Subject: Robot arm for our rented die-casting cells

We build die-casting cells and rent them to foundries. We need a six-axis robot arm on its own stand, with a gripper that lifts the hot casting out of the machine, turns it over and lays it in the trimming press. We would take 1,000 a year. They work three shifts, get knocked, and move to a new foundry every year or two.

The flange must carry 165 kg, with the centre of mass up to 200 mm out from it and 200 mm off its axis. The wrist must get 2.1 m out from the turning axis at every height from 1.0 to 2.0 m above the floor. The body must turn through a full circle, and a quarter turn with full load may take 1.5 s. Positions must repeat within 0.5 mm.

Release agent, water and splashes of aluminium land on everything, so we want the wrist sealed to IP67. Troughs 1.0 m high stand close to the stand, and the turning body has to pass over them. The foot may cover 1.5 m by 1.5 m of concrete. Arm, stand and tool together must stay under 2,000 kg for our lifting gear.

The tool flange is ISO 9409-1-125-6-M10. Our cabinet supplies 400 V, and the arm should average no more than 2.5 kW. Air is 0.6 MPa. The casting weighs 15 kg with its runner and is held by a round slug of 90 mm; it must not drop if the air fails.

Our fitters must be able to change any motor without taking the arm apart. We aim to pay €32,000 each, without the cabinet.

We expect a maker with its own machining, fabrication and paint shops, and regular suppliers of mouldings, forgings, castings, extrusions, gears, drives and electrics.

# The design

**What 165 kg does to the axes**

The load weighs 165 × 9.81 = 1,619 N. I put the flange 215 mm in front of the wrist centre, so the load's centre lies 415 mm out and 200 mm to the side, or 461 mm away. That gives 746 N m on J4 or J5, and 324 N m on J6.

For the reach I take an upper arm of 1,075 mm and a forearm of 1,280 mm, whose axis runs 225 mm above the elbow hinge. From elbow to wrist that is 1,300 mm. The shoulder stands 312 mm in front of the turning axis and leans 76° forward.

The shoulder is 670 mm above the base's underside. On the floor, the lowest turning part that sticks out past the base would be at 300 mm and would hit the troughs. A pedestal of 890 mm, shims included, lifts it to 1,190 mm. With the wrist 1.0 m above the floor the reach is then 2.36 m, and at 2.0 m it is 2.64 m.

J3 needs 1,619 × 1.761 = 2.9 kN m for the load and about 1.2 for forearm and wrist. A 30 N m servo through 201:1 gives 4.8 kN m at 80 % efficiency, which is also the reducer's rating.

**Holding up the shoulder**

At full stretch I estimate 8.7 kN m on J2 with the load taken at the wrist centre. Its 461 mm offset adds 0.7, so 9.4 in all. The same motor through 210:1 gives 5.0. A much larger drive would cost more and draw holding current all day, so I balance the arm.

A counterweight 0.6 m behind the axis would need 4,600 / (9.81 × 0.6) = 780 kg, which breaks the mass limit. A gas cylinder is lighter, but its charge needs checking on a rented machine. I choose three nested coil springs in a can behind the shoulder, with wires of 20, 17 and 14 mm and 61 N/mm together. Upright they push 9.3 kN. At full lean they are 202 mm shorter and push 21.6 kN on a lever of 213 mm, which makes 4.6 kN m.

The worst place inside the brief is less obvious. With the wrist 2.1 m out and 2.0 m up, the arm leans only about 32° and the springs give 2.0 kN m. J2 then holds about 4.9 of its 5.0. That margin rests on estimated masses, so weight far out on the arm matters: 20 kg more in the forearm, 1.7 m from J2, would add 0.33 kN m. Farther out than 2.1 m, a full load at its full offset can ask slightly more than 5.0.

J1 has its motor 160 mm off the axis, driving a 104-tooth wheel with a 24-tooth pinion. A motor on the axis would be simpler, but the cables need that place. With the 41:1 reducer the ratio is 178, for 4,200 N m rated and 10,500 at peak. A fixed stop would take away part of the full circle. Mine swings: a striker on the turret lays it over onto one of two pads, and J1 ends 2° past ±180°.

**Three drives through one forearm**

Motors at the wrist would save the long shafts. But three of them weigh 29 kg, which is 0.67 kN m on J2 at full stretch, and they would sit in the spray. I put them at the elbow and run three concentric shafts through the forearm. The 9 N m motors give J4 and J5 9 × 80/30 × 57 = 1,368 N m, or 1,000 after losses. J6 gets 620.

The inner shaft is 18 mm thick and about 1.09 m long between its needle bearings. It would whirl near 1,850 rpm, and J6 at 220°/s turns it at 1,870. A bronze bush at mid-span raises that to about 7,000.

J6 pays for this layout with two mitre pairs and two extra spur meshes. Their play adds up to about 0.05 rad before the 51:1 reducer, so 0.001 rad after it, or 0.2 mm at 200 mm from the axis.

All six reducers are bought cycloidal units whose own main bearings carry the joints; only J5 has a second bearing, on the fork's other side. Separate bearings at every joint would need more bored seats in line.

**Metal for a thousand a year**

Base, turret, upper arm, wrist housing and fork are sand-cast ductile iron. Welded bodies would take many hours and leave seams to seal round the grease; die-casting tools of this size would not pay at 1,000 a year. Sand casting asks for 1.5° of draft, core openings, and 4 mm of stock on machined faces. The iron wrist also expands nearly as its steel bearings do.

Elbow housing and forearm are sand-cast aluminium A356, because J2 can't spare the weight of iron. At 450 mm from the elbow hinge the forearm is 158 mm across with a 13 mm wall. The load and the wrist bend it with 2.7 kN m there; over a section modulus of 199,000 mm³ that is 14 MPa.

The pedestal is laser-cut and bent S235, welded. I allow 20 kN m at the floor for weight and emergency stops. Its 710 × 680 mm column with 10 mm walls then sees about 3 MPa, so stiffness sets the wall. Opposite groups of three M20 anchors stand 1.39 m apart, which gives 4.8 kN each.

The covers over the motors are 2 mm sheet steel. Moulded plastic would burn under aluminium splashes, and stamping tools cost too much at this number. The price also settles the drives: one large motor serves J1 to J3, and one small motor serves J4 to J6.

**Spray, cables and hot castings**

Six grease rooms have a nipple and a plug each, and the forearm between them stays dry. O-rings seal the motor flanges and the wrist covers. Where the fork turns on the wrist's side away from the J5 reducer, a sealed bearing closes the gap.

Cables rise through a pipe of 70 mm bore in J1. A 36 mm harness then loops past the shoulder and the elbow. The shafts fill the wrist, so the gripper's hoses run outside in a 32 mm conduit. It has slack for about half a turn of J4 and J6 together. That turns a casting over, but the conduit must come off before anyone uses the full ±360°.

The gripper is a bought two-jaw unit of 4,000 N with a spring that keeps it shut. Each finger has a 120° vee. At 2,000 N a jaw its 48 mm of straight flank hold 96 N m against the casting's 45 or so about the beam.

**Building it and keeping it running**

The pedestal is anchored first, then come shims, base, pipe, swing stop, J1 reducer and turret. The J2 reducer and upper arm follow. The balancer is closed in a press and pinned on near upright, where its force is least. Elbow, forearm and wrist are built on a bench and hung on as one. Harness, covers and tool come last.

The input gears of J2 and J3 are 51 mm across and pass a 52 mm bore, so the motor comes out with its gear on. The brake comes out too, so the arm has to be propped first. A loose prop can slip and let the arm fall on the fitter. Before release J2 to J6 each need a steel prop that bolts across the joint. The pose in which each goes on, the threads for it in the castings and its strength have still to be worked out; the model doesn't have the props yet. To unpin the balancer, a forked spacer must hold 9.3 kN with the arm upright; it isn't in the model yet.

**Against the brief**

- 165 kg at the stated offset: to be tested. J4 to J6 have a fifth or more in hand; J2 has about 2 % at 2.1 m, on estimated masses, and can pass its rating farther out. Once the castings are weighed, stiffer springs must keep J2 within 5.0 kN m.
- Reach: met, 2.36 m at the worst height (2.1 asked).
- Full circle: met, ±180°.
- Quarter turn: to be tested. Load and arm come to about 2,100 kg m² at 2.1 m; 10,500 N m gives 5 rad/s², and at 110°/s the move takes about 1.2 s. That peak is more than twice the reducer's rating, so its limit for starts and stops needs confirming, as does the motor's torque at 3,260 rpm.
- 0.5 mm: to be tested, with J6 the loosest axis. At 2.1 m it is 0.8 arcmin on J1, whose reducer's play has to be asked for.
- IP67: to be tested, once the fork has a lip seal outside its bearing, whose own seals aren't made for immersion.
- Troughs: met, 1,190 mm over 1,000.
- Foot: met, a square of 1,273 mm within 1,500.
- Mass: met by estimate, 1,797 kg of 2,000.
- Flange, 400 V and air: met, with six M10 on 125 mm, 400 V motors and a 0.6 MPa gripper.
- 2.5 kW average: to be tested.
- Holding without air: to be tested with a hot casting. The spring's force isn't known yet; against tipping it needs about 940 N a jaw.
- Motor change: not met until the arm has its bolted props. For J3 to J6 the hood comes off first, and for J4 to J6 also the plate that carries the valve box.
- €32,000: not costed. The two motor sizes, sand castings and bent sheet serve it.
- Three shifts: not shown. Spring fatigue and the life of reducers and bearings must be worked out.
- Knocks and moves: open. The buyer must say how hard the knocks are, and arm and stand still need lifting points.
- Splashes: not shown for the rubber and plastic of conduit, harness and battery case, which need guards.

One more trade-off: the pedestal's top is not machined after welding. I allow it 2 mm out of flat either way, and straight on that the base would rock, or bend as its screws are tightened. So it stands on eight steel shims, drawn 3 mm thick and made up to between 1 and 5 mm where the fitter measures the plate. Each goes right round its screw, so a knock can't drive it out, and a bead of sealant keeps spray out of the gap.

design.py (build123d, millimetres) builds the pieces and their assembly, and ends with product, the parts list, where each made piece names the folder of its shop programs. Its other words: bodies: what moves as one, the first standing still; joins: how the copies of a body hold; joints: a tree, each at 0 in the pose drawn; stops: copies that meet at the end of a range; loops: pins that close a linkage; couples: gears, screws, belts and cables; followers: pushed along until they touch; springs: their two ends; cables: drawn only; order: each copy with the way it comes from, and how far; show: about six seconds of the product at work; stands: false if it is held, hung or bolted down; mounted: what a wall, door or bench holds; pushed: stays until it is moved on; carries: the load of its use; yearly: how many are made in a year; spec: the ratings, loads, sizes and flows of such a product; drives: what moves each axis; tools: tool points with their payload; tolerances: datums, sizes and fits that matter, by piece. Part 1 of 5:

FILE: design.py
"""Six-axis foundry robot, 165 kg, with its pedestal and its tool for taking shots out of a die-casting machine."""

import math
from bisect import bisect
from functools import cache
from itertools import accumulate
from typing import NamedTuple

from build123d import *


# ---------------------------------------------------------------- axes
PEDESTAL_H = 890
J2_X, J2_Z = 312, 670
UPPER_ARM = 1075
ELBOW_Z = 225
FOREARM = 1280
FLANGE_X = 215
POSE = {"J1": 10, "J2": -11, "J3": 18.5, "J4": 102, "J5": 33, "J6": -14}
RANGE = {"J1": (-180, 180), "J2": (-60, 76), "J3": (-185, 79), "J4": (-360, 360), "J5": (-125, 125), "J6": (-360, 360)}

TURRET = Pos(0, 0, PEDESTAL_H)
BASE = TURRET * Rot(0, 0, -POSE["J1"])
ARM = TURRET * Pos(J2_X, 0, J2_Z) * Rot(0, POSE["J2"], 0)
ELBOW = ARM * Pos(0, 0, UPPER_ARM) * Rot(0, POSE["J3"], 0)
WRIST = ELBOW * Pos(FOREARM, 0, ELBOW_Z) * Rot(POSE["J4"], 0, 0)
FORK = WRIST * Rot(0, POSE["J5"], 0)
TOOL = FORK * Pos(FLANGE_X, 0, 0) * Rot(POSE["J6"], 0, 0)

# ---------------------------------------------------------------- shop sizes
STOCK = 4  # on machined faces of castings
DRAFT = 1.5
TIGHT, SNUG, SLIP, PLAY = 0.02, 0.012, 0.04, 0.16  # on a shaft, on a small bearing's seat; off a shaft, off a pilot over 100
LEAD_IN = 0.5
PITCH = {5: 0.8, 6: 1, 8: 1.25, 10: 1.5, 12: 1.75, 16: 2, 20: 2.5, 24: 3}
CLEARANCE = {5: 5.5, 6: 6.6, 8: 9, 10: 11, 12: 13.5, 16: 17.5, 20: 24}
HEAD = {5: 8.5, 6: 10, 8: 13, 10: 16, 12: 18, 16: 24, 20: 30}  # ISO 4762
SOCKET = {5: 4, 6: 5, 8: 6, 10: 8, 12: 10, 16: 14, 20: 17}
KEY_DEPTH = {5: (3, 2.3), 6: (3.5, 2.8), 8: (4, 3.3), 10: (5, 3.3)}  # DIN 6885, by width: in the shaft, in the hub
WAYS = {"+X": (1, 0, 0), "-X": (-1, 0, 0), "+Y": (0, 1, 0), "-Y": (0, -1, 0), "+Z": (0, 0, 1), "-Z": (0, 0, -1)}


# ================================================================ features
def on(way, x=0, y=0, z=0):
    """The plane through a point that looks the given way."""
    return Plane((x, y, z), x_dir=(0, 1, 0) if way[1] == "X" else (1, 0, 0), z_dir=WAYS[way])


def front(y):
    """The plane at y in which (u, v) are (x, z); it looks toward -y."""
    return on("-Y", y=y)


def polar(r, degrees):
    return r * math.cos(math.radians(degrees)), r * math.sin(math.radians(degrees))


def circle(count, d, start=0):
    return [polar(d / 2, start + 360 * k / count) for k in range(count)]


def four(x, y):
    return [(x, y), (-x, y), (-x, -y), (x, -y)]


def oblong(x0, x1, y0, y1, r=0):
    return [(x0, y0, r), (x1, y0, r), (x1, y1, r), (x0, y1, r)]


def mirrored(half):
    """A closed outline from its half above the first axis."""
    return half + [(p[0], -p[1], *p[2:]) for p in half[::-1] if p[1]]


def rounded_corners(points, closed=True):
    """For each corner (x, y) or (x, y, radius): where its arc starts, its middle, its end, and its radius (negative if it turns right)."""
    out = []
    for k, (x, y, *r) in enumerate(points):
        p = Vector(x, y)
        if not any(r) or not closed and k in (0, len(points) - 1):
            out.append((p, p, p, 0))
            continue
        a, b = ((Vector(*q[:2]) - p).normalized() for q in (points[k - 1], points[(k + 1) % len(points)]))
        half = math.acos(a.dot(b)) / 2
        leg = r[0] / math.tan(half)
        out.append((p + a * leg, p + (a + b).normalized() * (r[0] / math.sin(half) - r[0]), p + b * leg, math.copysign(r[0], b.cross(a).Z)))
    return out


def outline(points):
    """The face inside a polygon with rounded corners."""
    if sum(a[0] * b[1] - a[1] * b[0] for a, b in zip(points, points[1:] + points[:1])) < 0:
        points = points[::-1]
    corners, lines = rounded_corners(points), []
    for (start, middle, end, r), following in zip(corners, corners[1:] + corners[:1]):
        if r:
            lines.append(Edge.make_three_point_arc(start, middle, end))
        if (following[0] - end).length > 1e-6:
            lines.append(Edge.make_line(end, following[0]))
    return Face(Wire(lines))


def turned(profile, at=Plane.XY, mode=Mode.ADD):
    """Revolves a profile of (radius, height) or (radius, height, fillet) about the plane's normal."""
    revolve(at.location * (Plane.XZ * outline(profile)), Axis(at.origin, at.z_dir), mode=mode)


def disc(d, z0, z1, at=Plane.XY, mode=Mode.ADD):
    add(Solid.make_cylinder(d / 2, z1 - z0, at.offset(z0)), mode=mode)


def prism(points, z0, z1, at=Plane.XY, mode=Mode.ADD):
    extrude(at.offset(z0) * outline(points), z1 - z0, dir=at.z_dir, mode=mode)


def drafted(points, at, below, above, edge=(0, 0), mode=Mode.ADD):
    """A cast wall or boss: its outline is widest in the plane and narrows by the draft both ways; edge rounds the far rims."""
    with BuildPart() as wall:
        for depth, way, r in ((below, -1, edge[0]), (above, 1, edge[1])):
            if depth:
                extrude(outline(points), depth, dir=(0, 0, way), taper=DRAFT)
            if depth and r:
                fillet(wall.faces().sort_by(Axis.Z)[-1 if way > 0 else 0].edges(), r)
    add(at.location * wall.part, mode=mode)


def barrel(r, below, above, edge=(3, 3)):
    """The profile of a round cast boss that is widest at height 0."""
    lean = math.tan(math.radians(DRAFT))
    low = [(0, -below), (r - below * lean, -below, edge[0])] if below else [(0, 0)]
    return low + [(r, 0)] + ([(r - above * lean, above, edge[1]), (0, above)] if above else [(0, 0)])


def steps(outer, inner=(), chamfer=LEAD_IN):
    """The profile of a turned piece from rows of (diameter, from, to), with a lead-in on each outside corner."""
    def side(rows, out):
        points = []
        for k, (d, z0, z1) in enumerate(rows):
            r, c = d / 2, chamfer * out
            rise = [(r - rows[j][0] / 2) * out if 0 <= j < len(rows) else 9 for j in (k - 1, k + 1)]
            points += [(r - c, z0), (r, z0 + chamfer)] if rise[0] > 1.5 * chamfer else [(r, z0)]
            points += [(r, z1 - chamfer), (r - c, z1)] if rise[1] > 1.5 * chamfer else [(r, z1)]
        return points
    bore = []
    for d, z0, z1 in inner or [(0, outer[0][1], outer[-1][2])]:
        bore.append((d, z0, z1))
    inside = [p for p in side(bore, -1) if not (0 < p[0] <= chamfer)]
    inside = [(0, next(z for row in bore if not row[0] for z in row[1:] if abs(z - p[1]) <= chamfer + 1e-6)) if not p[0] else p for p in inside]
    return side(outer, 1) + inside[::-1]


class Holes(NamedTuple):
    """Drilled from a face. kind: "drill", "ream" or "tap" (depth is then the thread's). sink: a counterbore or spot face (diameter, depth)."""
    at: Plane
    spots: list
    d: float
    depth: float
    kind: str = "drill"
    sink: tuple = (0, 0)
    pitch: float = 0
    through: float = 0  # a tapped or reamed hole that is drilled on to this depth


class Cut(NamedTuple):
    """Milled out down to the plane, from height above it. size: a diameter, or (length, width, corner radius). clear: the diameter that is open already."""
    at: Plane
    size: float | tuple
    height: float
    clear: float = 0
    fit: bool = False


class Spigot(NamedTuple):
    """A ring that is milled away down to the plane, so that a pilot of diameter d stands on a face."""
    at: Plane
    d: float
    outside: float
    height: float


class Groove(NamedTuple):
    """Milled into a face along a closed outline."""
    at: Plane
    points: list
    width: float
    depth: float


def tapped(at, spots, d, depth, **more):
    return Holes(at, spots, d, depth, "tap", **more)


def passing(at, spots, screw, depth, sink=0):
    """Clearance holes for a screw size, with a counterbore of that depth."""
    return Holes(at, spots, CLEARANCE[screw], depth, sink=(HEAD[screw] + 2 if sink else 0, sink))


def faced(at, size, clear=0):
    return Cut(at, size, STOCK + 1, clear)


def seat(at, d, depth, clear=0, fit=True):
    """A bore of that depth under a face."""
    return Cut(at.offset(-depth), d, depth, clear, fit)


def ring_step(at, pilot, cord, clear):
    """The step round a pilot in which an O-ring is squeezed by a quarter."""
    return seat(at, round(pilot + 8 * cord / 3, 1), 0.75 * cord, clear, False)


def drilled_depth(holes):
    return holes.through or holes.sink[1] + holes.depth + 3 * (holes.pitch or PITCH[holes.d])


def cutters(features):
    """The solids that milled cuts and holes take away."""
    out = []
    for f in features:
        if isinstance(f, Cut) and isinstance(f.size, tuple):
            length, width, r = f.size
            out.append(Solid.extrude(f.at * outline(oblong(-length / 2, length / 2, -width / 2, width / 2, r)), f.at.z_dir * f.height))
        elif isinstance(f, Cut):
            out.append(Solid.make_cylinder(f.size / 2, f.height, f.at))
        elif isinstance(f, Spigot):
            out.append(f.at * Solid.revolve(Plane.XZ * outline(oblong(f.d / 2, f.outside / 2, 0, f.height)), 360, Axis.Z))
        elif isinstance(f, Groove):
            outer, inner = (outline(f.points).outer_wire().offset_2d(side * f.width / 2) for side in (1, -1))
            out.append(Solid.extrude(f.at * Face(outer, [inner]), -f.at.z_dir * f.depth))
        else:
            rows = [(f.sink[0], f.sink[1])] * bool(f.sink[0])
            rows += [(f.d, f.sink[1] + f.depth), (f.d - (f.pitch or PITCH[f.d]), drilled_depth(f))] if f.kind == "tap" else [(f.d, f.depth), (f.d - 0.2, f.through)]
            rows = [row for k, row in enumerate(rows) if not k or row[1] > rows[k - 1][1]]
            profile = [(0, 0), *(p for (d, to), (_, start) in zip(rows, [(0, 0)] + rows) for p in ((d / 2, -start), (d / 2, -to))), (0, -rows[-1][1])]
            hole = Solid.revolve(Plane.XZ * outline(profile), 360, Axis.Z)
            out += [f.at.location * Pos(*spot) * hole for spot in f.spots]
    return out


def machined(features):
    """Takes milled cuts and holes out of the piece that is being built."""
    if features:
        add(cutters(features), mode=Mode.SUBTRACT)


def threads(*patterns):
    """Tapped holes as the product lists them."""
    return [{"male": False, "d": h.d, "pitch": h.pitch or PITCH[h.d], "from": h.at.from_local_coords((*spot, -h.sink[1])), "to": h.at.from_local_coords((*spot, -h.sink[1] - h.depth))}
            for h in patterns for spot in h.spots]


class Lathework(NamedTuple):
    """A turned piece: its profile about z, what is milled and drilled afterwards, and a broached keyway (width, bore, from, to)."""
    profile: list
    features: tuple = ()
    keyway: tuple = ()
    teeth: tuple = ()  # hobbed: module, count, from, to


def keyway(width, bore, z0, z1):
    prism(oblong(0, bore / 2 + KEY_DEPTH[width][1], -width / 2, width / 2), z0, z1, mode=Mode.SUBTRACT)


def key_seat(width, length, shaft, z):
    """A keyway milled into a shaft along z, on its +x side."""
    depth = KEY_DEPTH[width][0]
    return Cut(on("+X", shaft / 2 - depth, 0, z), (width, length, width / 2), depth + 1, fit=True)


def lathework(work):
    with BuildPart() as piece:
        turned(work.profile)
        if work.teeth:
            module, count, z0, z1 = work.teeth
            extrude(Plane.XY.offset(z0) * tooth_gaps(module, count), z1 - z0, dir=(0, 0, 1), mode=Mode.SUBTRACT)
        machined(work.features)
        if work.keyway:
            keyway(*work.keyway)
    return piece.part


# ---------------------------------------------------------------- gear teeth, 20 degree involutes
PRESSURE = math.radians(20)
BACKLASH = 0.06  # of the module, on each wheel; the flanks are cut before hardening and not ground


def half_tooth(module, count, r):
    """Half the angle that a tooth takes at radius r."""
    base, involute = module * count / 2 * math.cos(PRESSURE), lambda a: math.tan(a) - a
    return (math.pi / 2 - BACKLASH) / count + involute(PRESSURE) - involute(math.acos(min(1, base / r)))


def tooth_gaps(module, count):
    """The ring outside a spur wheel's teeth; a tooth stands on +x."""
    r = module * count / 2
    root, tip = r - 1.25 * module, r + 1.1 * module
    foot = max(root, r * math.cos(PRESSURE))
    radii, lines = (foot, (foot + tip) / 2, tip), []
    for k in range(count):
        point = lambda radius, side, tooth=k: Vector(*polar(radius, 360 * tooth / count + side * math.degrees(half_tooth(module, count, radius))))
        lines += [Edge.make_three_point_arc(*(point(q, side) for q in radii)) for side in (1, -1)]
        lines += [Edge.make_line(point(tip, -1), point(tip, 1)), Edge.make_line(point(root, 1), point(root, -1, k + 1))]
        lines += [Edge.make_line(point(root, side), point(foot, side)) for side in (1, -1) if foot > root]
    return Face(Wire.make_circle(tip + module), [Wire(lines)])


def tip_d(module, count):
    return module * (count + 2)


class Mitre(NamedTuple):
    """A straight mitre gear with its apex at the origin and its hub toward +z."""
    module: float
    count: int
    face: float
    bore: float
    key: int
    collar: tuple  # diameter, to
    hub: tuple


def mitre_flank(gear):
    """One flank of a gap at the back cone, from the root up: (across, height over the pitch cone)."""
    m, count = gear.module, gear.count * math.sqrt(2)
    r = m * count / 2
    flank = [polar(q, 180 / count - math.degrees(half_tooth(m, count, q))) for q in (r + m * h for h in (-0.65, -0.3, 0.05, 0.4, 0.75, 1.3))]
    width = flank[0][1] - 0.03 * m
    return [(0.45 * width, -1.35 * m), (width, -1.05 * m)] + [(y, x - r) for x, y in flank]


def mitre_point(gear, across, height):
    r = gear.module * gear.count / 2
    return Vector(r + height / math.sqrt(2), across, r - height / math.sqrt(2))


def mitre_blank(gear):
    toe = 1 - gear.face * math.sqrt(2) / (gear.module * gear.count)
    tip, foot = mitre_point(gear, 0, gear.module), mitre_point(gear, 0, -1.7 * gear.module)
    (collar, shoulder), (hub, end), bore = gear.collar, gear.hub, gear.bore / 2
    return [(foot.X * toe, foot.Z * toe), (tip.X * toe, tip.Z * toe), (tip.X, tip.Z), (foot.X, foot.Z), (collar / 2, foot.Z), (collar / 2, shoulder), (hub / 2, shoulder),
            (hub / 2, end - LEAD_IN), (hub / 2 - LEAD_IN, end), (bore + LEAD_IN, end), (bore, end - LEAD_IN), (bore, foot.Z * toe)]


def mitre_gear(gear):
    flank = mitre_flank(gear)

    def section(size):
        left, right = ([mitre_point(gear, side * u, h) * size for u, h in flank] for side in (-1, 1))
        return Wire([Edge.make_spline(right[2:]), Edge.make_line(right[-1], left[-1]), Edge.make_spline(left[:1:-1]),
                     *(Edge.make_line(a, b) for a, b in zip(left[2::-1] + right[:2], left[1::-1] + right[:3]))])
    gap = Solid.make_loft([section(0.62), section(1.06)], ruled=True)
    with BuildPart() as piece:
        turned(mitre_blank(gear))
        add([Rot(0, 0, (k + 0.5) * 360 / gear.count) * gap for k in range(gear.count)], mode=Mode.SUBTRACT)
        keyway(gear.key, gear.bore, 0, gear.hub[1])
    return piece.part


def meshed(first, first_count, second, second_count):
    """The second wheel's plane turned so that its teeth engage the first's, and its turns for one turn of the first."""
    if abs(first.z_dir.dot(second.z_dir)) > 0.5:
        gap = second.origin - first.origin
        out = (gap - first.z_dir * gap.dot(first.z_dir)).normalized()
        back = -out
    else:
        out, back = second.z_dir, first.z_dir
    along = first.z_dir.cross(out)
    sense = round(second.z_dir.cross(back).dot(along))
    teeth = math.atan2(first.x_dir.dot(along), first.x_dir.dot(out)) * first_count / math.tau + 0.5
    x_dir = back.rotate(Axis((0, 0, 0), second.z_dir), sense * (teeth % 1) * 360 / second_count)
    return Plane(second.origin, x_dir=x_dir, z_dir=second.z_dir), sense * first_count / second_count


# ---------------------------------------------------------------- sheet
class Plate(NamedTuple):
    """A flat blank that lies on the plane. holes: (x, y, diameter); taps: (x, y, thread); windows: outlines."""
    at: Plane
    points: list
    t: float
    holes: tuple = ()
    taps: tuple = ()
    windows: tuple = ()


class Strip(NamedTuple):
    """A bent strip: path is the middle of its section in the plane, and it stands width high on it.
    Holes, taps and windows are listed by leg, as (leg, along from the leg's first corner, height, ...)."""
    at: Plane
    path: list
    width: float
    t: float
    holes: tuple = ()
    taps: tuple = ()
    windows: tuple = ()  # leg, from, to, lower, upper
    cutouts: tuple = ()  # leg, outline

    def openings(self):
        return [*((leg, oblong(*box)) for leg, *box in self.windows), *self.cutouts]


def bend_radius(t):
    return t if t < 6 else 1.5 * t


def flat_plate(plate):
    with BuildPart() as piece:
        prism(plate.points, 0, plate.t, plate.at)
        for x, y, d in (*plate.holes, *plate.taps):
            disc(d, 0, plate.t, Plane(plate.at.location * Pos(x, y)), Mode.SUBTRACT)
        for window in plate.windows:
            prism(window, 0, plate.t, plate.at, Mode.SUBTRACT)
    return piece.part


def leg_plane(strip, leg):
    """The middle plane of a leg: x along it from its first corner, y along the bends."""
    a, b = (Vector(*p) for p in strip.path[leg:leg + 2])
    way = (b - a).normalized()
    return Plane(strip.at.location * Plane(a, x_dir=way, z_dir=(way.Y, -way.X, 0)).location)


def bent_strip(strip):
    path, sides = [Vector(*p) for p in strip.path], []
    ways = [(b - a).normalized() for a, b in zip(path, path[1:])]
    for side in (1, -1):
        points = []
        for p, a, b in zip(path, ways[:1] + ways, ways + ways[-1:]):
            corner = p + Vector(-(a + b).Y, (a + b).X) * (side * strip.t / 2 / (1 + a.dot(b)))
            turn = a.cross(b).Z * side
            points.append((corner.X, corner.Y, bend_radius(strip.t) + strip.t * (turn < 0) if abs(turn) > 1e-6 else 0))
        sides += points[::side]
    with BuildPart() as piece:
        prism(sides, 0, strip.width, strip.at)
        for leg, along, height, d in (*strip.holes, *strip.taps):
            disc(d, -strip.t, strip.t, Plane(leg_plane(strip, leg).location * Pos(along, height)), Mode.SUBTRACT)
        for leg, points in strip.openings():
            prism(points, -strip.t, strip.t, leg_plane(strip, leg), Mode.SUBTRACT)
    return piece.part


# ---------------------------------------------------------------- lofted bodies
def section(x, y0, y1, z0, z1, n, mid):
    """The outline across X at x: y0 to y1 wide at height mid, z0 to z1 high. n: 2 an ellipse, 6 nearly square. Both halves lean in from mid by the draft."""
    y, half, lines = (y0 + y1) / 2, (y1 - y0) / 2, []
    for high in (z1 - mid, z0 - mid):
        lean = math.tan(math.radians(DRAFT)) * abs(high)
        turns = [k * math.pi / 400 for k in range(401)]
        rise = [abs(math.sin(t)) ** (2 / n) if 0 < k < 400 else 0 for k, t in enumerate(turns)]
        fine = [Vector(x, y + (half - lean * r) * math.copysign(abs(math.cos(t)) ** (2 / n), math.cos(t)), mid + high * r) for t, r in zip(turns, rise)]
        run = [0, *accumulate((b - a).length for a, b in zip(fine, fine[1:]))]
        spots = [(bisect(run, s := run[-1] * k / 16) - 1, s) for k in range(1, 16)]
        points = [fine[0], *(fine[i] + (fine[i + 1] - fine[i]) * ((s - run[i]) / (run[i + 1] - run[i])) for i, s in spots), fine[-1]]
        ways = [Vector(0, -lean, way * high).normalized() * (run[-1] / 16) for way in (1, -1)]
        lines.append(Edge.make_spline(points, ways, parameters=list(range(17)), scale=False))
    return Wire(lines)


def even(rows, count):
    """Rows at even steps, on curves that pass through the given ones and never overshoot them."""
    gaps = [b[0] - a[0] for a, b in zip(rows, rows[1:])]
    rates = [[(v - u) / h for u, v in zip(a, b)] for a, b, h in zip(rows, rows[1:], gaps)]
    slopes = [rates[0], *([2 * p * q / (p + q) if p * q > 0 else 0 for p, q in zip(a, b)] for a, b in zip(rates, rates[1:])), rates[-1]]
    out = []
    for i in range(count):
        s, k = i * sum(gaps) / (count - 1), 0
        while k < len(gaps) - 1 and s > gaps[k]:
            s, k = s - gaps[k], k + 1
        t, h = s / gaps[k], gaps[k]
        out.append([(1 + 2 * t) * (1 - t) ** 2 * a + t * (1 - t) ** 2 * h * p + t * t * (3 - 2 * t) * b + t * t * (t - 1) * h * q for a, b, p, q in zip(rows[k], rows[k + 1], slopes[k], slopes[k + 1])])
    return out


def lofted(rows, mid, at, wall=0, count=14):
    """A smooth solid along X through rows (x, y0, y1, z0, z1, n), parted at mid; with wall, the room inside it."""
    return Solid.make_loft([at * section(x, y0 + wall, y1 - wall, z0 + wall, z1 - wall, n, mid) for x, y0, y1, z0, z1, n in even(rows, count)])


def casting(body, room, cuts):
    with BuildPart() as piece:
        add(body)
        add(room, mode=Mode.SUBTRACT)
        machined(cuts)
    return piece.part


# ================================================================ bought units
class Motor(NamedTuple):
    side: float
    flange: float
    length: float
    cap: float
    pilot: float
    bolt_circle: float
    screw: int
    shaft: float
    shaft_length: float
    key: tuple  # width, length
    end_screw: int


LARGE = Motor(174, 18, 205, 40, 114.3, 200, 12, 32, 70, (10, 45), 8)  # 5.5 kW; J1 to J3
SMALL = Motor(130, 13, 140, 32, 110, 145, 8, 24, 35, (8, 22), 6)  # 2.5 kW; J4 to J6
PILOT_H = 5
O_RING, THIN_RING = 3, 2  # cords: under motors and flanges; under the wrist's covers
PLUG_D, PLUG_H = 34, 30


def octagon(side, corner, r=3):
    a, b = side / 2, side / 2 - corner
    return [(*p, r) for p in ((a, b), (b, a), (-b, a), (-a, b), (-a, -b), (-b, -a), (b, -a), (a, -b))]


def motor_holes(motor):
    return circle(4, motor.bolt_circle, 45)


def motor_seat(at, motor, depth):
    """What a casting needs for a motor: pilot bore, the step for its O-ring, and four threads."""
    return [ring_step(at, motor.pilot, O_RING, motor.pilot - 44), seat(at, motor.pilot, PILOT_H + 1, motor.pilot - 44), tapped(at, motor_holes(motor), motor.screw, depth)]


def shaft_end(motor):
    return tapped(on("-Z", z=-motor.shaft_length), [(0, 0)], motor.end_screw, 20)


def make_motor_housing(motor):
    """Stator and spring brake behind a square flange; z runs from the mounting face to the rear."""
    corner = motor.side - (motor.bolt_circle - HEAD[motor.screw] - 4) / math.sqrt(2)
    with BuildPart() as housing:
        prism(octagon(motor.side, 0.07 * motor.side), 0, motor.flange)
        prism(octagon(motor.side - 2, corner - 1), motor.flange, motor.length)
        disc(motor.pilot - PLAY, -PILOT_H, 0)
        disc(PLUG_D, 0, motor.side / 2 + PLUG_H, on("+X", z=motor.length / 2))  # angled plug for power and brake
        turned(steps([(motor.shaft + 6.1, -PILOT_H, 30), (0.52 * motor.side + 1, 30, 0.68 * motor.length), (motor.shaft + 0.2, 0.68 * motor.length, 0.8 * motor.length),
                      (0.6 * motor.side + 1, 0.8 * motor.length, 0.85 * motor.length), (motor.shaft + 0.2, 0.85 * motor.length, motor.length)], chamfer=0.1), mode=Mode.SUBTRACT)
        machined([passing(Plane.XY.offset(motor.flange), motor_holes(motor), motor.screw, motor.flange)])
    return housing.part


def make_motor_rotor(motor):
    """Keyed shaft with its magnets, brake disc and encoder disc."""
    width, length = motor.key
    with BuildPart() as rotor:
        turned(steps([(motor.shaft - SLIP / 2, -motor.shaft_length, -PILOT_H - 1), (motor.shaft + 6, -PILOT_H - 1, 31), (0.52 * motor.side, 31, 0.68 * motor.length - 1), (motor.shaft, 0.68 * motor.length - 1, 0.8 * motor.length + 0.3),
                      (0.6 * motor.side, 0.8 * motor.length + 0.3, 0.85 * motor.length - 0.3), (motor.shaft, 0.85 * motor.length - 0.3, motor.length + 6), (50, motor.length + 6, motor.length + 9)]))
        prism(oblong(-width / 2 + 0.01, width / 2 - 0.01, -length / 2, length / 2, width / 2 - 0.01), 0, motor.shaft / 2 + 3, on("+X", z=2 + length / 2 - motor.shaft_length))
        machined([shaft_end(motor)])
    return rotor.part


def make_encoder_cap(motor):
    with BuildPart() as cap:
        drafted(octagon(motor.side - 4, 0.29 * motor.side, 8), Plane.XY.offset(motor.length), 0, 0.45 * motor.cap, (0, 4))
        turned([(0, motor.length), (42, motor.length), (40, motor.length + motor.cap, 5), (0, motor.length + motor.cap)])
        disc(18, 0, motor.side / 2 + 10, on("+X", z=motor.length + 0.5 * motor.cap))  # encoder plug
        disc(70, motor.length, motor.length + motor.cap - 6, mode=Mode.SUBTRACT)
    return cap.part


def make_o_ring(bore, cord):
    with BuildPart() as ring:
        Torus((bore + cord) / 2, cord / 2)
    return ring.part


def raced(d, z0, z1, z, play=0):
    """The rows of a reducer's carrier, or with play of its case's bore, with the main bearing as a collar at z."""
    return [(d, z0, z - 5 - play), (d + 8, z - 5 - play, z + 5 + play), (d, z + 5 + play, z1)]


# Two-stage cycloidal reducers, each as case, carrier and input
J1_CASE_SPOTS = [polar(205, a) for a in (*range(30, 151, 15), 210, 225, 240, 300, 315)]
J1_CARRIER_SPOTS, J1_GEAR_SPOTS = circle(12, 250, 15), circle(6, 120)
J1_SEAT_Z, J1_FLANGE_Z, J1_GEAR_Z = 215, 300, 330
J1_PILOT, J1_CARRIER_D, J1_HOLLOW = 380, 330, 140
J1_CASE_TAPS = tapped(Plane.XY, J1_CASE_SPOTS, 12, 26)
J1_INPUT_TAPS = tapped(Plane.XY.offset(J1_GEAR_Z - J1_FLANGE_Z), J1_GEAR_SPOTS, 6, 14)
J1_CASE = Lathework(steps([(400, -75, -38), (440, -38, 0), (J1_PILOT - PLAY, 0, 12)], raced(J1_CARRIER_D + 1, -75, 12, -30, 0.05), 1), [J1_CASE_TAPS])
J1_CARRIER = Lathework(steps(raced(J1_CARRIER_D - PLAY, J1_SEAT_Z - J1_FLANGE_Z, 12, -30), [(J1_HOLLOW, J1_SEAT_Z - J1_FLANGE_Z, 12)], 1), [passing(Plane.XY.offset(12), J1_CARRIER_SPOTS, 16, 97, 22)])
J1_INPUT = Lathework(steps([(J1_HOLLOW - 1, -62, J1_GEAR_Z - J1_FLANGE_Z)], [(96, -62, J1_GEAR_Z - J1_FLANGE_Z)]), [J1_INPUT_TAPS])

J2_FACE, J2_MOTOR_Y, J2_OUT = 30, -100, 38  # y of the case's face, y of the motor's, the carrier's face over the case's
J3_FACE, J3_MOTOR_Y, J3_OUT = 70, -20, 42
J2_PILOT, J3_PILOT, SPIGOT_D, SPIGOT_H, CASE_FLANGE = 310, 252, 100, 5, 28
J2_CASE_SPOTS, J3_CASE_SPOTS = circle(18, 335), circle(16, 276, 11.25)
J2_CARRIER_TAPS = tapped(Plane.XY.offset(J2_OUT), circle(16, 216, 11.25), 16, 26)
J3_CARRIER_TAPS = tapped(Plane.XY.offset(J3_OUT), circle(12, 170, 15), 16, 26)
J2_CASE = Lathework(steps([(J2_PILOT - PLAY, -58, 0), (360, 0, CASE_FLANGE)], raced(271, -58, CASE_FLANGE, 10, 0.05), 1), [passing(Plane.XY.offset(CASE_FLANGE), J2_CASE_SPOTS, 12, CASE_FLANGE)])
J3_CASE = Lathework(steps([(J3_PILOT - PLAY, -53, 0), (300, 0, CASE_FLANGE)], raced(217, -53, CASE_FLANGE, 10, 0.05), 1), [passing(Plane.XY.offset(CASE_FLANGE), J3_CASE_SPOTS, 12, CASE_FLANGE)])
J2_CARRIER = Lathework(steps([*raced(270, -56, J2_OUT, 10), (SPIGOT_D - SLIP, J2_OUT, J2_OUT + SPIGOT_H)], [(52, -56, J2_OUT + SPIGOT_H)], 1), [J2_CARRIER_TAPS])
J3_CARRIER = Lathework(steps([*raced(216, -51, J3_OUT, 10), (SPIGOT_D - SLIP, J3_OUT, J3_OUT + SPIGOT_H)], [(52, -51, J3_OUT + SPIGOT_H)], 1), [J3_CARRIER_TAPS])
INPUT_END = -105  # the input gear of J2 and J3, in the motor's frame; it passes the carrier's bore, so that a motor is changed with its gear on
INPUT_GEAR = Lathework(steps([(51, INPUT_END, -15)], [(9, INPUT_END, -LARGE.shaft_length), (LARGE.shaft, -LARGE.shaft_length, -15)]), keyway=(10, LARGE.shaft, -LARGE.shaft_length, -15))

J4_FACE, J4_OUT, J5_FACE, J6_FACE, J6_OUT = 965, 55, 90, 150, 47
RING_D, RING_PILOT, WRIST_CARRIER_D, J6_PILOT = 222, 186, 176, 124
RING_SPOTS = circle(12, 202)
OUTER_D, MIDDLE_D, INNER_D = 60, 35, 17  # journals of the three wrist shafts
J4_CARRIER_TAPS = tapped(Plane.XY.offset(J4_OUT), four(77, 20) + four(20, 77), 10, 20)
J4_CASE = Lathework(steps([(RING_PILOT - PLAY, -20, 0), (RING_D, 0, 47)], raced(WRIST_CARRIER_D + 1, -20, 47, 20, 0.05), 1), [passing(Plane.XY.offset(47), RING_SPOTS, 8, 47, 9)])
J4_CARRIER = Lathework(steps(raced(WRIST_CARRIER_D - PLAY, -16, J4_OUT, 20), [*raced(77, -16, 30.2, 8, 0.05), (62, 30.2, J4_OUT)]), [J4_CARRIER_TAPS])
J4_INPUT = Lathework(steps(raced(76, -18, 30, 8), [(OUTER_D, -18, 30)]), keyway=(6, OUTER_D, -18, 30))
HEAD_Y, HEAD_BORE, J5_RING = 66, 80, 16  # half the width of the wrist housing's head, its bore, the height of the black ring
COVER_PILOT, COVER_GROOVE = 184, (23.5, 26.2)  # the round cover's pilot, and the groove in it for the O-ring
J5_CARRIER_SPOTS = [polar(52, side * a) for a in (45, 80, 115, 150) for side in (1, -1)]
# the case of J5 is the output; its end wall holds the input shaft, and has holes to reach the carrier's screws
J5_CASE = Lathework(steps([(RING_PILOT - PLAY, -20, 0), (RING_D, 0, J5_RING), (COVER_PILOT - PLAY, J5_RING, COVER_GROOVE[0]), (COVER_PILOT - 1.5 * THIN_RING, *COVER_GROOVE),
                           (COVER_PILOT - PLAY, COVER_GROOVE[1], 30)], [*raced(WRIST_CARRIER_D + 1, -20, 25, 8, 0.05), (47.2, 25, 30)], 0.3),
                    [passing(Plane.XY.offset(J5_RING), RING_SPOTS[::2], 8, J5_RING, 9), passing(Plane.XY.offset(J5_RING), RING_SPOTS[1::2], 8, J5_RING),
                     Holes(Plane(Pos(0, 0, 30) * Rot(0, 0, -POSE["J5"])), J5_CARRIER_SPOTS, 18, 5)])
J5_CARRIER = Lathework(steps([(HEAD_BORE - SLIP, HEAD_Y - J5_FACE - 4, HEAD_Y - J5_FACE), (128, HEAD_Y - J5_FACE, -20), *raced(WRIST_CARRIER_D, -20, 24, 8)], [(48, HEAD_Y - J5_FACE - 4, 24)]),
                       [passing(Plane.XY.offset(24), J5_CARRIER_SPOTS, 10, 48, 11)])
J6_CASE_SPOTS = [p for a in (27, 50) for p in four(*polar(75, a))]
J6_CARRIER_TAPS = tapped(Plane.XY.offset(J6_OUT), circle(8, 98, 22.5), 8, 16)
J6_CASE = Lathework(steps([(J6_PILOT - PLAY, -6, 0), (170, 0, 20), (132, 20, 42)], raced(117, -6, 42, 10, 0.05)), [passing(Plane.XY.offset(20), J6_CASE_SPOTS, 10, 20)])
J6_CARRIER = Lathework(steps([*raced(116, -4, J6_OUT, 10), (70 - SLIP, J6_OUT, J6_OUT + 3)], [(41, -4, 45), (0, 45, J6_OUT + 3)]), [J6_CARRIER_TAPS])

# mitre gears: m 3.5 x 21 for J5, m 3 x 16 for J6; the small pair nests inside the large one
LARGE_MITRE = Mitre(3.5, 21, 12, MIDDLE_D, 6, (51, 42), (45 + TIGHT, HEAD_Y))
SMALL_MITRE = Mitre(3, 16, 10, INNER_D, 5, (35, 41), (30 + SNUG, 54))
KEY_L = 16
LARGE_KEY_Z, SMALL_KEY_Z = 55, 38  # from the apex


def make_wrist_input(gear, start, body, key_z):
    """A wrist reducer's keyed input shaft, in the frame of the mitre gear that it carries."""
    with BuildPart() as shaft:
        turned(steps([(gear.bore + TIGHT, start, gear.hub[1]), (body[0], gear.hub[1], body[1])]))
        half = gear.key / 2 - 0.01
        prism(oblong(-half, half, -KEY_L / 2, KEY_L / 2, half), 0, gear.bore / 2 + 2, on("+X", z=key_z))
    return shaft.part


J5_INPUT, J6_INPUT = (LARGE_MITRE, 32, (47, 120), LARGE_KEY_Z), (SMALL_MITRE, 22, (40, 86), SMALL_KEY_Z)

BEARINGS = {"6003": (17, 35, 10), "6006": (30, 55, 13), "6012": (60, 95, 18), "6807": (35, 47, 7), "6909": (45, 68, 12), "6820": (100, 125, 13), "3005": (25, 47, 16)}
# outer rings are pressed into N7 seats, so the bearings have C3 play; the 6807 has a lighter seat and C4 play, as the J4 wheel is pressed on over it
BEARING_SEAT = {name: BEARINGS[name][1] - grip for name, grip in {"6003": 0.02, "6006": 0.02, "6012": 0.03, "6807": 0.01, "6909": 0.02, "6820": 0.04, "3005": 0.02}.items()}
NEEDLES = {"HK1812": (18, 24, 12), "HK4020": (40, 47, 20)}
SMALL_CUP_SEAT, CUP_SEAT = NEEDLES["HK1812"][1] - 0.025, NEEDLES["HK4020"][1] - 0.04  # drawn cups are held by their fit alone


def make_bearing_ring(name, outer):
    bore, outside, width = BEARINGS[name]
    wall, rim, edge = (outside - bore) / 2, (outside if outer else bore) / 2, -0.3 if outer else 0.3
    race = bore / 2 + 0.36 * wall + 0.03 * outer
    track = [(race, width), (race, 0.75 * width), (race + 0.4 * wall, width / 2, 0.15 * width), (race, 0.25 * width), (race, 0)]
    return lathework(Lathework([(rim + edge, 0), (rim, 0.3), (rim, width - 0.3), (rim + edge, width), *track]))


def make_needle_bearing(name):
    bore, outside, width = NEEDLES[name]
    return lathework(Lathework(steps([(outside, 0, width)], [(bore + SLIP, 0, width)], 0.4)))


def make_shaft_seal(d, outside, width):
    r, h = d / 2, (outside - d) / 2
    lip = [(0.93, 0), (1, 0.1), (1, 0.9), (0.93, 1), (0.76, 1), (0.72, 0.28), (0.3, 0.28), (0.4, 0.6), (0.3, 0.95), (0.23, 0.95), (0, 0.72), (0.2, 0.28), (0.22, 0)]
    return lathework(Lathework([(r + a * h, b * width) for a, b in lip]))


def make_screw(d, length):
    """ISO 4762 socket cap screw."""
    with BuildPart() as screw:
        turned([(0, -length), (d / 2 - 0.6, -length), (d / 2, 0.6 - length), (d / 2, 0), (HEAD[d] / 2, 0), (HEAD[d] / 2, 0.9 * d), (HEAD[d] / 2 - 0.1 * d, d), (0, d)])
        prism(circle(6, SOCKET[d] / math.cos(math.pi / 6)), 0.45 * d, d, mode=Mode.SUBTRACT)
    return screw.part


def make_washer(bore, outside, t):
    with BuildPart() as washer:
        disc(outside, 0, t)
        disc(bore, 0, t, mode=Mode.SUBTRACT)
    return washer.part


def make_nut(d, flats, height):
    with BuildPart() as nut:
        prism(circle(6, flats / math.cos(math.pi / 6)), 0, height)
        turned([(d / 2, 0), (flats / 2, 0), (0.6 * flats, 0.06 * flats), (0.6 * flats, height - 0.06 * flats), (flats / 2, height), (d / 2, height)], mode=Mode.INTERSECT)
    return nut.part


def make_key(width):
    """DIN 6885 A; it lies along y on z = 0."""
    with BuildPart() as key:
        prism(oblong(-width / 2, width / 2, -KEY_L / 2, KEY_L / 2, width / 2), 0, width)
    return key.part


def make_dowel(d, length):
    return lathework(Lathework(steps([(d, 0, length)])))


CLINCH_HOLE = 6.4  # M5


def make_clinch_nut():
    return lathework(Lathework(steps([(CLINCH_HOLE, -0.9, 0), (8.7, 0, 2)], [(5, -0.9, 2)], 0.1)))


def make_earth_lug():
    with BuildPart() as lug:
        prism(oblong(-6, 6, -6, 14, 3), 0, 1)
        disc(7, 11, 22, on("+Y", z=3.6))
        disc(6.4, 0, 1, mode=Mode.SUBTRACT)
    return lug.part


def make_grease_nipple():
    with BuildPart() as nipple:
        turned([(0, -5.5), (3, -5.5), (3, 0), (2.2, 3), (2.2, 6), (3.25, 7.5), (2.2, 10), (0, 10)])
        prism(circle(6, 8), 0, 3)
    return nipple.part


def make_grease_plug():
    with BuildPart() as plug:
        turned(steps([(10, -8, 0), (14, 0, 3)]))
        prism(circle(6, 5.8), -2, 3, mode=Mode.SUBTRACT)
    return plug.part


def grease_ports(at, inlet, outlet, through, sunk=0):
    return [tapped(at, [inlet], 6, 8, through=through, sink=(20 * bool(sunk), sunk)), tapped(at, [outlet], 10, 10, pitch=1, through=through, sink=(20 * bool(sunk), sunk))]


PAD_T, PAD_GRIP = 9, 2.5


def make_stop_pad():
    """Urethane on a steel back, with one sunk screw."""
    with BuildPart() as pad:
        prism(oblong(-20, 20, -20, 20, 2), 0, PAD_T)
        machined([passing(Plane.XY.offset(PAD_T), [(0, 0)], 6, PAD_T, PAD_T - PAD_GRIP)])
    return pad.part


CLIP_T = 2


def clip_centre(d):
    return d / 2 + 11, d / 2 + CLIP_T


def make_clip(d):
    """A P-clip for a conduit along x, screwed down at the origin."""
    ring = on("+X", 0, *clip_centre(d))
    with BuildPart() as clip:
        prism(oblong(-10, 10, -9, clip_centre(d)[0]), 0, CLIP_T)
        disc(d + 2 * CLIP_T - 0.2, -9.5, 9.5, ring)
        disc(d, -11, 11, ring, Mode.SUBTRACT)
        disc(CLEARANCE[6], 0, CLIP_T, mode=Mode.SUBTRACT)
    return clip.part


GLAND_D, GLAND_THREAD, GLAND_NUT = 20, 7, 3  # M20 x 1.5


def make_gland(stopped):
    with BuildPart() as gland:
        turned([(0, -GLAND_THREAD), (GLAND_D / 2, -GLAND_THREAD), (GLAND_D / 2, 4), (12, 4), (12, 24, 5), (0, 24)])
        prism(circle(6, 27.7), 0, 6)
        disc(14, -GLAND_THREAD, 12 if stopped else 24, mode=Mode.SUBTRACT)
    return gland.part


AIR_INLET_L = 20


def make_air_inlet():
    with BuildPart() as inlet:
        turned(steps([(16, -AIR_INLET_L, -GLAND_THREAD), (GLAND_D, -GLAND_THREAD, 4), (18, 4, 22)]))
        prism(circle(6, 27.7), 0, 6)
        disc(8, -AIR_INLET_L, 22, mode=Mode.SUBTRACT)
    return inlet.part


GROMMET_WALL = 3


def make_grommet(d, blind=False):
    """It grips the corrugations of a conduit, or closes a hole; z = 0 is the middle of the sheet."""
    neck, half = d + 2 * GROMMET_WALL, COVER_T / 2
    bore = [(d, -half - 2.5, half), (0, half, half + 2.5)] if blind else [(d, -half - 2.5, half + 2.5)]
    return lathework(Lathework(steps([(neck + 4, -half - 2.5, -half), (neck, -half, half), (neck + 4, half, half + 2.5)], bore, 0.3)))


class Inset(NamedTuple):
    """A bought unit that is screwed over a window in a panel."""
    length: float
    width: float
    above: float
    below: float

    def spots(self):
        return [(side * (self.length / 2 + 9), 0) for side in (1, -1)]


MAIN_SOCKET, BATTERY_CASE, TOOL_SOCKET = Inset(110, 44, 30, 22), Inset(150, 80, 12, 70), Inset(44, 34, 34, 16)
INSET_FLANGE = 4


def make_inset(unit):
    """A keyed rectangular connector, or the battery case."""
    a, b = unit.length / 2, unit.width / 2
    with BuildPart() as inset:
        prism(oblong(-a - 15, a + 15, -b - 3, b + 3, 4), 0, INSET_FLANGE)
        prism(oblong(-a, a, -b, b, 5), -unit.below, unit.above)
        prism([(-a + 4, -b + 4), (a - 4, -b + 4), (a - 4, b - 10), (a - 10, b - 4), (-a + 4, b - 4)], 0.6 * unit.above, unit.above, mode=Mode.SUBTRACT)
        machined([passing(Plane.XY.offset(INSET_FLANGE), unit.spots(), 5, INSET_FLANGE)])
    return inset.part


def window(unit, x, y):
    return x - unit.length / 2 - 0.5, x + unit.length / 2 + 0.5, y - unit.width / 2 - 0.5, y + unit.width / 2 + 0.5


COVER_T = 2
FOOT_L, FOOT_T, FOOT_HOLE = 30, 4, 19  # the angle that is welded to a cover, and how far its screw stands off the wall
COVER_FOOT = Strip(front(15), [(FOOT_L, FOOT_T / 2), (FOOT_T / 2, FOOT_T / 2), (FOOT_T / 2, 26)], 30, FOOT_T, holes=[(0, FOOT_L - FOOT_HOLE, 15, CLEARANCE[6])])


def make_cover_foot():
    return bent_strip(COVER_FOOT)


# ================================================================ pedestal
COLUMN_X, COLUMN_Y, COLUMN_T, SLAB_T = 355, 340, 10, 25
FOOT_REACH, GUSSET_T, GUSSET_AT = 900, 12, 255
SHIM_T = 3  # as drawn; each is made up to between 1 and 5
COLUMN_H = PEDESTAL_H - 2 * SLAB_T - SHIM_T
BASE_BOLTS = four(290, 190) + four(220, 262)
ANCHORS = [p for a in range(0, 360, 90) for x, y in ((770, 0), (660, 125), (660, -125)) for p in [polar(math.hypot(x, y), a + math.degrees(math.atan2(y, x)))]]
FOOT_PLATE = Plate(Plane.XY.offset(-PEDESTAL_H), [(*p, 110) for p in circle(4, 2 * FOOT_REACH)], SLAB_T, [(*p, 26) for p in ANCHORS])
COLUMN_HALF = Strip(Plane.XY.offset(SLAB_T - PEDESTAL_H), [(0, COLUMN_T / 2 - COLUMN_Y), (COLUMN_X - COLUMN_T / 2, COLUMN_T / 2 - COLUMN_Y),
                                                           (COLUMN_X - COLUMN_T / 2, COLUMN_Y - COLUMN_T / 2), (0, COLUMN_Y - COLUMN_T / 2)], COLUMN_H, COLUMN_T)
# the top plate is not faced after welding; the base is shimmed on it
TOP_PLATE = Plate(Plane.XY.offset(-SLAB_T - SHIM_T), oblong(-COLUMN_X, COLUMN_X, -COLUMN_Y, COLUMN_Y, 25), SLAB_T, [(0, 0, 300)], [(*p, 20) for p in BASE_BOLTS])
BASE_SHIM = Plate(Plane.XY.offset(-SHIM_T), oblong(-30, 30, -30, 30, 4), SHIM_T, [(0, 0, CLEARANCE[20])])
GUSSET = Plate(front(GUSSET_T / 2), [(0, 0), (200, 0), (200, 15), (15, 150), (0, 150)], GUSSET_T)


def make_foot_plate():
    return flat_plate(FOOT_PLATE)


def make_column_half():
    return bent_strip(COLUMN_HALF)


def make_top_plate():
    return flat_plate(TOP_PLATE)


def make_gusset():
    return flat_plate(GUSSET)


def make_base_shim():
    return flat_plate(BASE_SHIM)


def make_anchor():
    """Chemical anchor M20 with its washer and nut; z = 0 is under the washer."""
    with BuildPart() as anchor:
        turned(steps([(20, -SLAB_T, 0), (37, 0, 3), (20, 3, 32)]))
        prism(circle(6, 34.6), 3, 21)
    return anchor.part


# ================================================================ base
BASE_X, BASE_Y, BASE_T = 335, 305, 35
BULKHEAD_X, POST, POST_Z = -360, (-305, 278), 285
BOX_T, BOX_REAR, BOX_Y, BOX_FLOOR, BOX_WING, WING_Z = 3, -565, 330, -200, -272, 42
PIPE_D, PIPE_BORE, PIPE_SPOTS = 80, 70, circle(4, 108, 45)
BASE_BELL = [(0, 0), (300, 0), (300, BASE_T - 5), (272, BASE_T + 3, 25), (222, 185, 25), (178, 196, 10), (176, J1_SEAT_Z + 3 + STOCK, 3), (0, J1_SEAT_Z + 3 + STOCK)]
BASE_ROOM = [(0, -34), (254, -34), (255, -STOCK), (252, BASE_T), (207, 172, 20), (33, 180, 5), (31, J1_SEAT_Z + 30), (0, J1_SEAT_Z + 30)]
BASE_HOLES = Holes(on("+Z", z=BASE_T + 3), BASE_BOLTS, CLEARANCE[20], BASE_T + 3, sink=(44, 3))
BASE_TAPS = tapped(on("+Z", z=J1_SEAT_Z), J1_CARRIER_SPOTS, 16, 29, through=45)
PIPE_TAPS = tapped(on("+Z", z=J1_SEAT_Z), PIPE_SPOTS, 6, 12)
POST_TAPS = tapped(on("+Z", z=POST_Z), [POST, (POST[0], -POST[1])], 8, 16)
EARTH_TAP = tapped(Plane(Pos(BULKHEAD_X, 200, -STOCK) * Rot(0, DRAFT, 0) * on("-X", z=200).location), [(0, 0)], 6, 11)  # on bare metal
# J1 turns a whole turn, so its stop swings: the turret's striker lays it over onto one of two pads in a vee behind the reducer, and stops 2 degrees past either end
SWING_R, SWING_Z, SWING_L, SWING_W, SWING_LEAN, SWING_PIN = 280, 196, 80, 40, 45, (20, 100)
SWING_PIVOT, SWING_RIM, SWING_FLOOR, SWING_PAD = on("+X", -SWING_R, 0, SWING_Z), 38, -23, 50
SWING_TAPS = [tapped(Plane(SWING_PIVOT.location * Rot(0, 0, -side * SWING_LEAN) * on(way, side * (SWING_W / 2 + PAD_T), SWING_PAD).location), [(0, 0)], 6, 12) for side, way in ((1, "-X"), (-1, "+X"))]
SWING_BORE = Holes(on("-X", BULKHEAD_X + 4, 0, SWING_Z), [(0, 0)], SWING_PIN[0], 116, "ream")
BASE_CUTS = [faced(on("-Z"), (2 * BASE_X + 90, 2 * BASE_Y + 60, 40), 480),
             faced(on("+Z", z=J1_SEAT_Z + 3), 370, 60), seat(on("+Z", z=J1_SEAT_Z + 3), J1_CARRIER_D, 3, 60), ring_step(PIPE_TAPS.at, PIPE_D, O_RING, 60), seat(PIPE_TAPS.at, PIPE_D, 40, 60),
             *(faced(on("+Z", *p, POST_Z), (130, 96, 11)) for p in POST_TAPS.spots),
             BASE_HOLES, BASE_TAPS, PIPE_TAPS, POST_TAPS, EARTH_TAP, SWING_BORE, *SWING_TAPS]


def swing_pocket(height):
    """The outline of the stop's vee at a height over its pivot."""
    lean = math.radians(SWING_LEAN)
    x, y = SWING_W / 2 + 2 + height * math.tan(math.radians(DRAFT)), (SWING_W / 2 + PAD_T) / math.cos(lean) + height * math.tan(lean)
    return Pos(-SWING_R, 0, SWING_Z + height) * outline(oblong(-x, x, -y, y))


@cache
def base_body():
    with BuildPart() as body:
        drafted(oblong(-BASE_X, BASE_X, -BASE_Y, BASE_Y, 22), Plane.XY.offset(-STOCK), 0, BASE_T + STOCK + 2, (0, 5))
        turned(BASE_BELL)
        drafted(oblong(BULKHEAD_X, BULKHEAD_X + 29, -POST[1], POST[1], 10), Plane.XY.offset(-STOCK), 0, POST_Z - 2, (0, 4))
        drafted(oblong(BULKHEAD_X + 10, -150, -105, 105, 10), Plane.XY, 0, 180, (0, 20))  # duct to the connector box
        drafted(oblong(BULKHEAD_X + 14, -222, -94, 94, 10), Plane.XY.offset(160), 0, SWING_Z + SWING_RIM - 160, (0, 4))
        loft([swing_pocket(SWING_FLOOR), swing_pocket(SWING_RIM + 1)], mode=Mode.SUBTRACT)
        for x, y in POST_TAPS.spots:
            drafted(oblong(BULKHEAD_X - 2, x + 36, y - 29, y + 29, 22), Plane.XY.offset(-STOCK), 0, POST_Z + 2 * STOCK)
    return body.part


@cache
def base_room():
    with BuildPart() as room:
        turned(BASE_ROOM)
        prism(oblong(-82, 82, 50, 158, 20), BULKHEAD_X - 40, -150, on("+X"))
    return room.part


def make_base():
    return casting(base_body(), base_room(), BASE_CUTS)


SWING_OUTLINE = oblong(-SWING_W / 2, SWING_W / 2, -SWING_W / 2, SWING_L + SWING_W / 2, SWING_W / 2 - 0.5)

SWING_CUTS = [Holes(Plane.XY.offset(SWING_W / 2), [(0, 0)], SWING_PIN[0] + 0.5, SWING_W)]


def make_j1_swing_stop():
    with BuildPart() as stop:
        prism(SWING_OUTLINE, -SWING_W / 2, SWING_W / 2)
        machined(SWING_CUTS)
    return stop.part


def make_swing_stop_pin():
    """A slotted spring pin, as it sits in its hole."""
    d, length = SWING_PIN
    with BuildPart() as pin:
        turned(steps([(d + 0.05, 0, length)], [(d - 8, 0, length)], 1))
        prism(oblong(0, d, -0.75, 0.75), 0, length, mode=Mode.SUBTRACT)
    return pin.part


CABLE_PIPE = Lathework(steps([(PIPE_D - SLIP, -6, 0), (130, 0, 8), (PIPE_D, 8, 180)], [(PIPE_BORE, -6, 180)], 1), [passing(Plane.XY.offset(8), PIPE_SPOTS, 6, 8)])


def make_cable_pipe():
    return lathework(CABLE_PIPE)


BOX_PLAN = mirrored([(BOX_WING, BOX_Y), (-515, BOX_Y), (BOX_REAR, 290)])
BOX_INSETS = [(MAIN_SOCKET, 100, 112 - BOX_FLOOR), (MAIN_SOCKET, 100, 202 - BOX_FLOOR), (BATTERY_CASE, 440, 167 - BOX_FLOOR)]  # along the rear wall and up it
AIR_IN = (260, 112 - BOX_FLOOR)
BOX_SIDE, WING_L = BOX_WING - BOX_PLAN[1][0], BOX_WING - BULKHEAD_X + 2  # the box hangs behind the pedestal; only its wings reach over the base
BOX_WALL = Strip(Plane.XY.offset(BOX_FLOOR), BOX_PLAN, POST_Z - BOX_FLOOR, BOX_T, holes=[(2, *AIR_IN, GLAND_D + 0.3), *((2, x + u, y, CLINCH_HOLE) for unit, x, y in BOX_INSETS for u, _ in unit.spots())],
                 windows=[*((2, *window(*inset)) for inset in BOX_INSETS), (0, -1, WING_L, -1, WING_Z - BOX_FLOOR), (4, BOX_SIDE - WING_L, BOX_SIDE + 1, -1, WING_Z - BOX_FLOOR)])
BOX_RIM = [(BOX_WING, BOX_Y + 2), (-516, BOX_Y + 2, 5), (BOX_REAR - 2, 291, 5)]
BOX_LID = Plate(Plane.XY.offset(POST_Z), mirrored([(BULKHEAD_X + 8, 205, 4), (BOX_WING, 215, 4), *BOX_RIM]), BOX_T, [(*p, CLEARANCE[8]) for p in POST_TAPS.spots])
BOX_BOTTOM = Plate(Plane.XY.offset(BOX_FLOOR - BOX_T), mirrored([(BOX_WING - WING_L, BOX_Y + 2), *BOX_RIM[1:]]), BOX_T)


def make_connector_box_wall():
    return bent_strip(BOX_WALL)


def make_connector_box_lid():
    return flat_plate(BOX_LID)


def make_connector_box_floor():
    return flat_plate(BOX_BOTTOM)


# ================================================================ turret
J1_MODULE, J1_PINION, J1_WHEEL = 2.5, 24, 104
J1_MOTOR_Y, J1_MOTOR_Z = -J1_MODULE * (J1_PINION + J1_WHEEL) / 2, 400
TABLE_Z0, TABLE_Z1, GEAR_ROOM_Z, J1_BEARING_Z, SEAL_Z = 350, 385, 358, 355, 371
TRUNNION_X, BALANCER_Y, BAY = -285, 160, 154  # BAY: from the balancer's axis to each ear
WALL_Y, EAR_T = -50, 50
PARTING_Y = -20
PIN_D, PIN_FLANGE, PIN_SPOTS = 40, 86, circle(4, 66, 45)
TABLE = [(-195, -275, 15), (-75, -275, 20), (-35, -340, 50), (70, -340, 50), (110, -290, 20), (235, -270, 90), (305, -110, 120), (305, 130, 150), (150, 372, 120), (-300, 372, 40), (-300, -70, 40), (-205, -110, 30)]
SHOULDER_WALL = [(-290, 360), (300, 360), (400, 520, 60), (330, 800, 20), (170, 838, 60), (60, 772, 300), (-140, 728, 200), (-350, 728, 50), (-335, 620, 60), (-285, 540, 100)]
WALL_WINDOW = oblong(-125, 125, TABLE_Z1 - 20, 690, 60)
FOOT_POCKET = [(196, 392, 14), (280, 392, 14), (336, 478, 14), (250, 486, 60), (196, 512, 12)]  # it keeps the shoulder's foot from being a solid block
LEFT_EAR = [(-292, 360), (110, 360), (110, 450, 20), (-40, 480, 100), (-240, 735, 55), (-345, 722, 50), (-330, 610, 60), (-285, 520, 100)]
SHOULDER = [(0, 54), (184, 54), (186, 0), (185, -32, 10), (154, -42, 8), (150, -84, 6), (0, -84)]  # along +y from the parting
STOP_R, STOP_Y, STOP_ANGLES = 226, 32, (-43, 121)  # the faces that the arm's dog meets, from upright
J1_MOTOR_SEAT, J2_MOTOR_SEAT, J2_SEAT = on("+Z", 0, J1_MOTOR_Y, J1_MOTOR_Z), on("-Y", J2_X, J2_MOTOR_Y, J2_Z), on("+Y", J2_X, J2_FACE, J2_Z)
J1_COVER_X, J1_COVER_Y, J1_COVER_NOTCH, J1_COVER_TOP = 92, (-254, -72), (-212, -190), 698
J2_COVER_X, J2_COVER_Z, J2_COVER_END = (217, 424), (558, 768), -356
J1_COVER_TAPS = tapped(on("+Z", z=J1_MOTOR_Z), [(side * (J1_COVER_X + COVER_T / 2 + FOOT_HOLE), y) for side, y in ((1, -110), (-1, -226))], 6, 12)
HARNESS_TAP = tapped(on("+Z", 178, 262, TABLE_Z1), [(0, 0)], 6, 10)
J2_COVER_TAPS = tapped(front(J2_MOTOR_Y), [(J2_COVER_X[0] - COVER_T / 2 - FOOT_HOLE, J2_Z), (J2_COVER_X[1] + COVER_T / 2 + FOOT_HOLE, J2_Z)], 6, 12)
RIGHT_EAR_FACE, LEFT_EAR_FACE = on("-Y", TRUNNION_X, WALL_Y - 4, J2_Z), on("+Y", TRUNNION_X, BALANCER_Y + BAY + EAR_T + 10, J2_Z)
EAR_L = BALANCER_Y - BAY - WALL_Y + 4
DOG_X, DOG_Z = (50, 140), TABLE_Z0 + 2
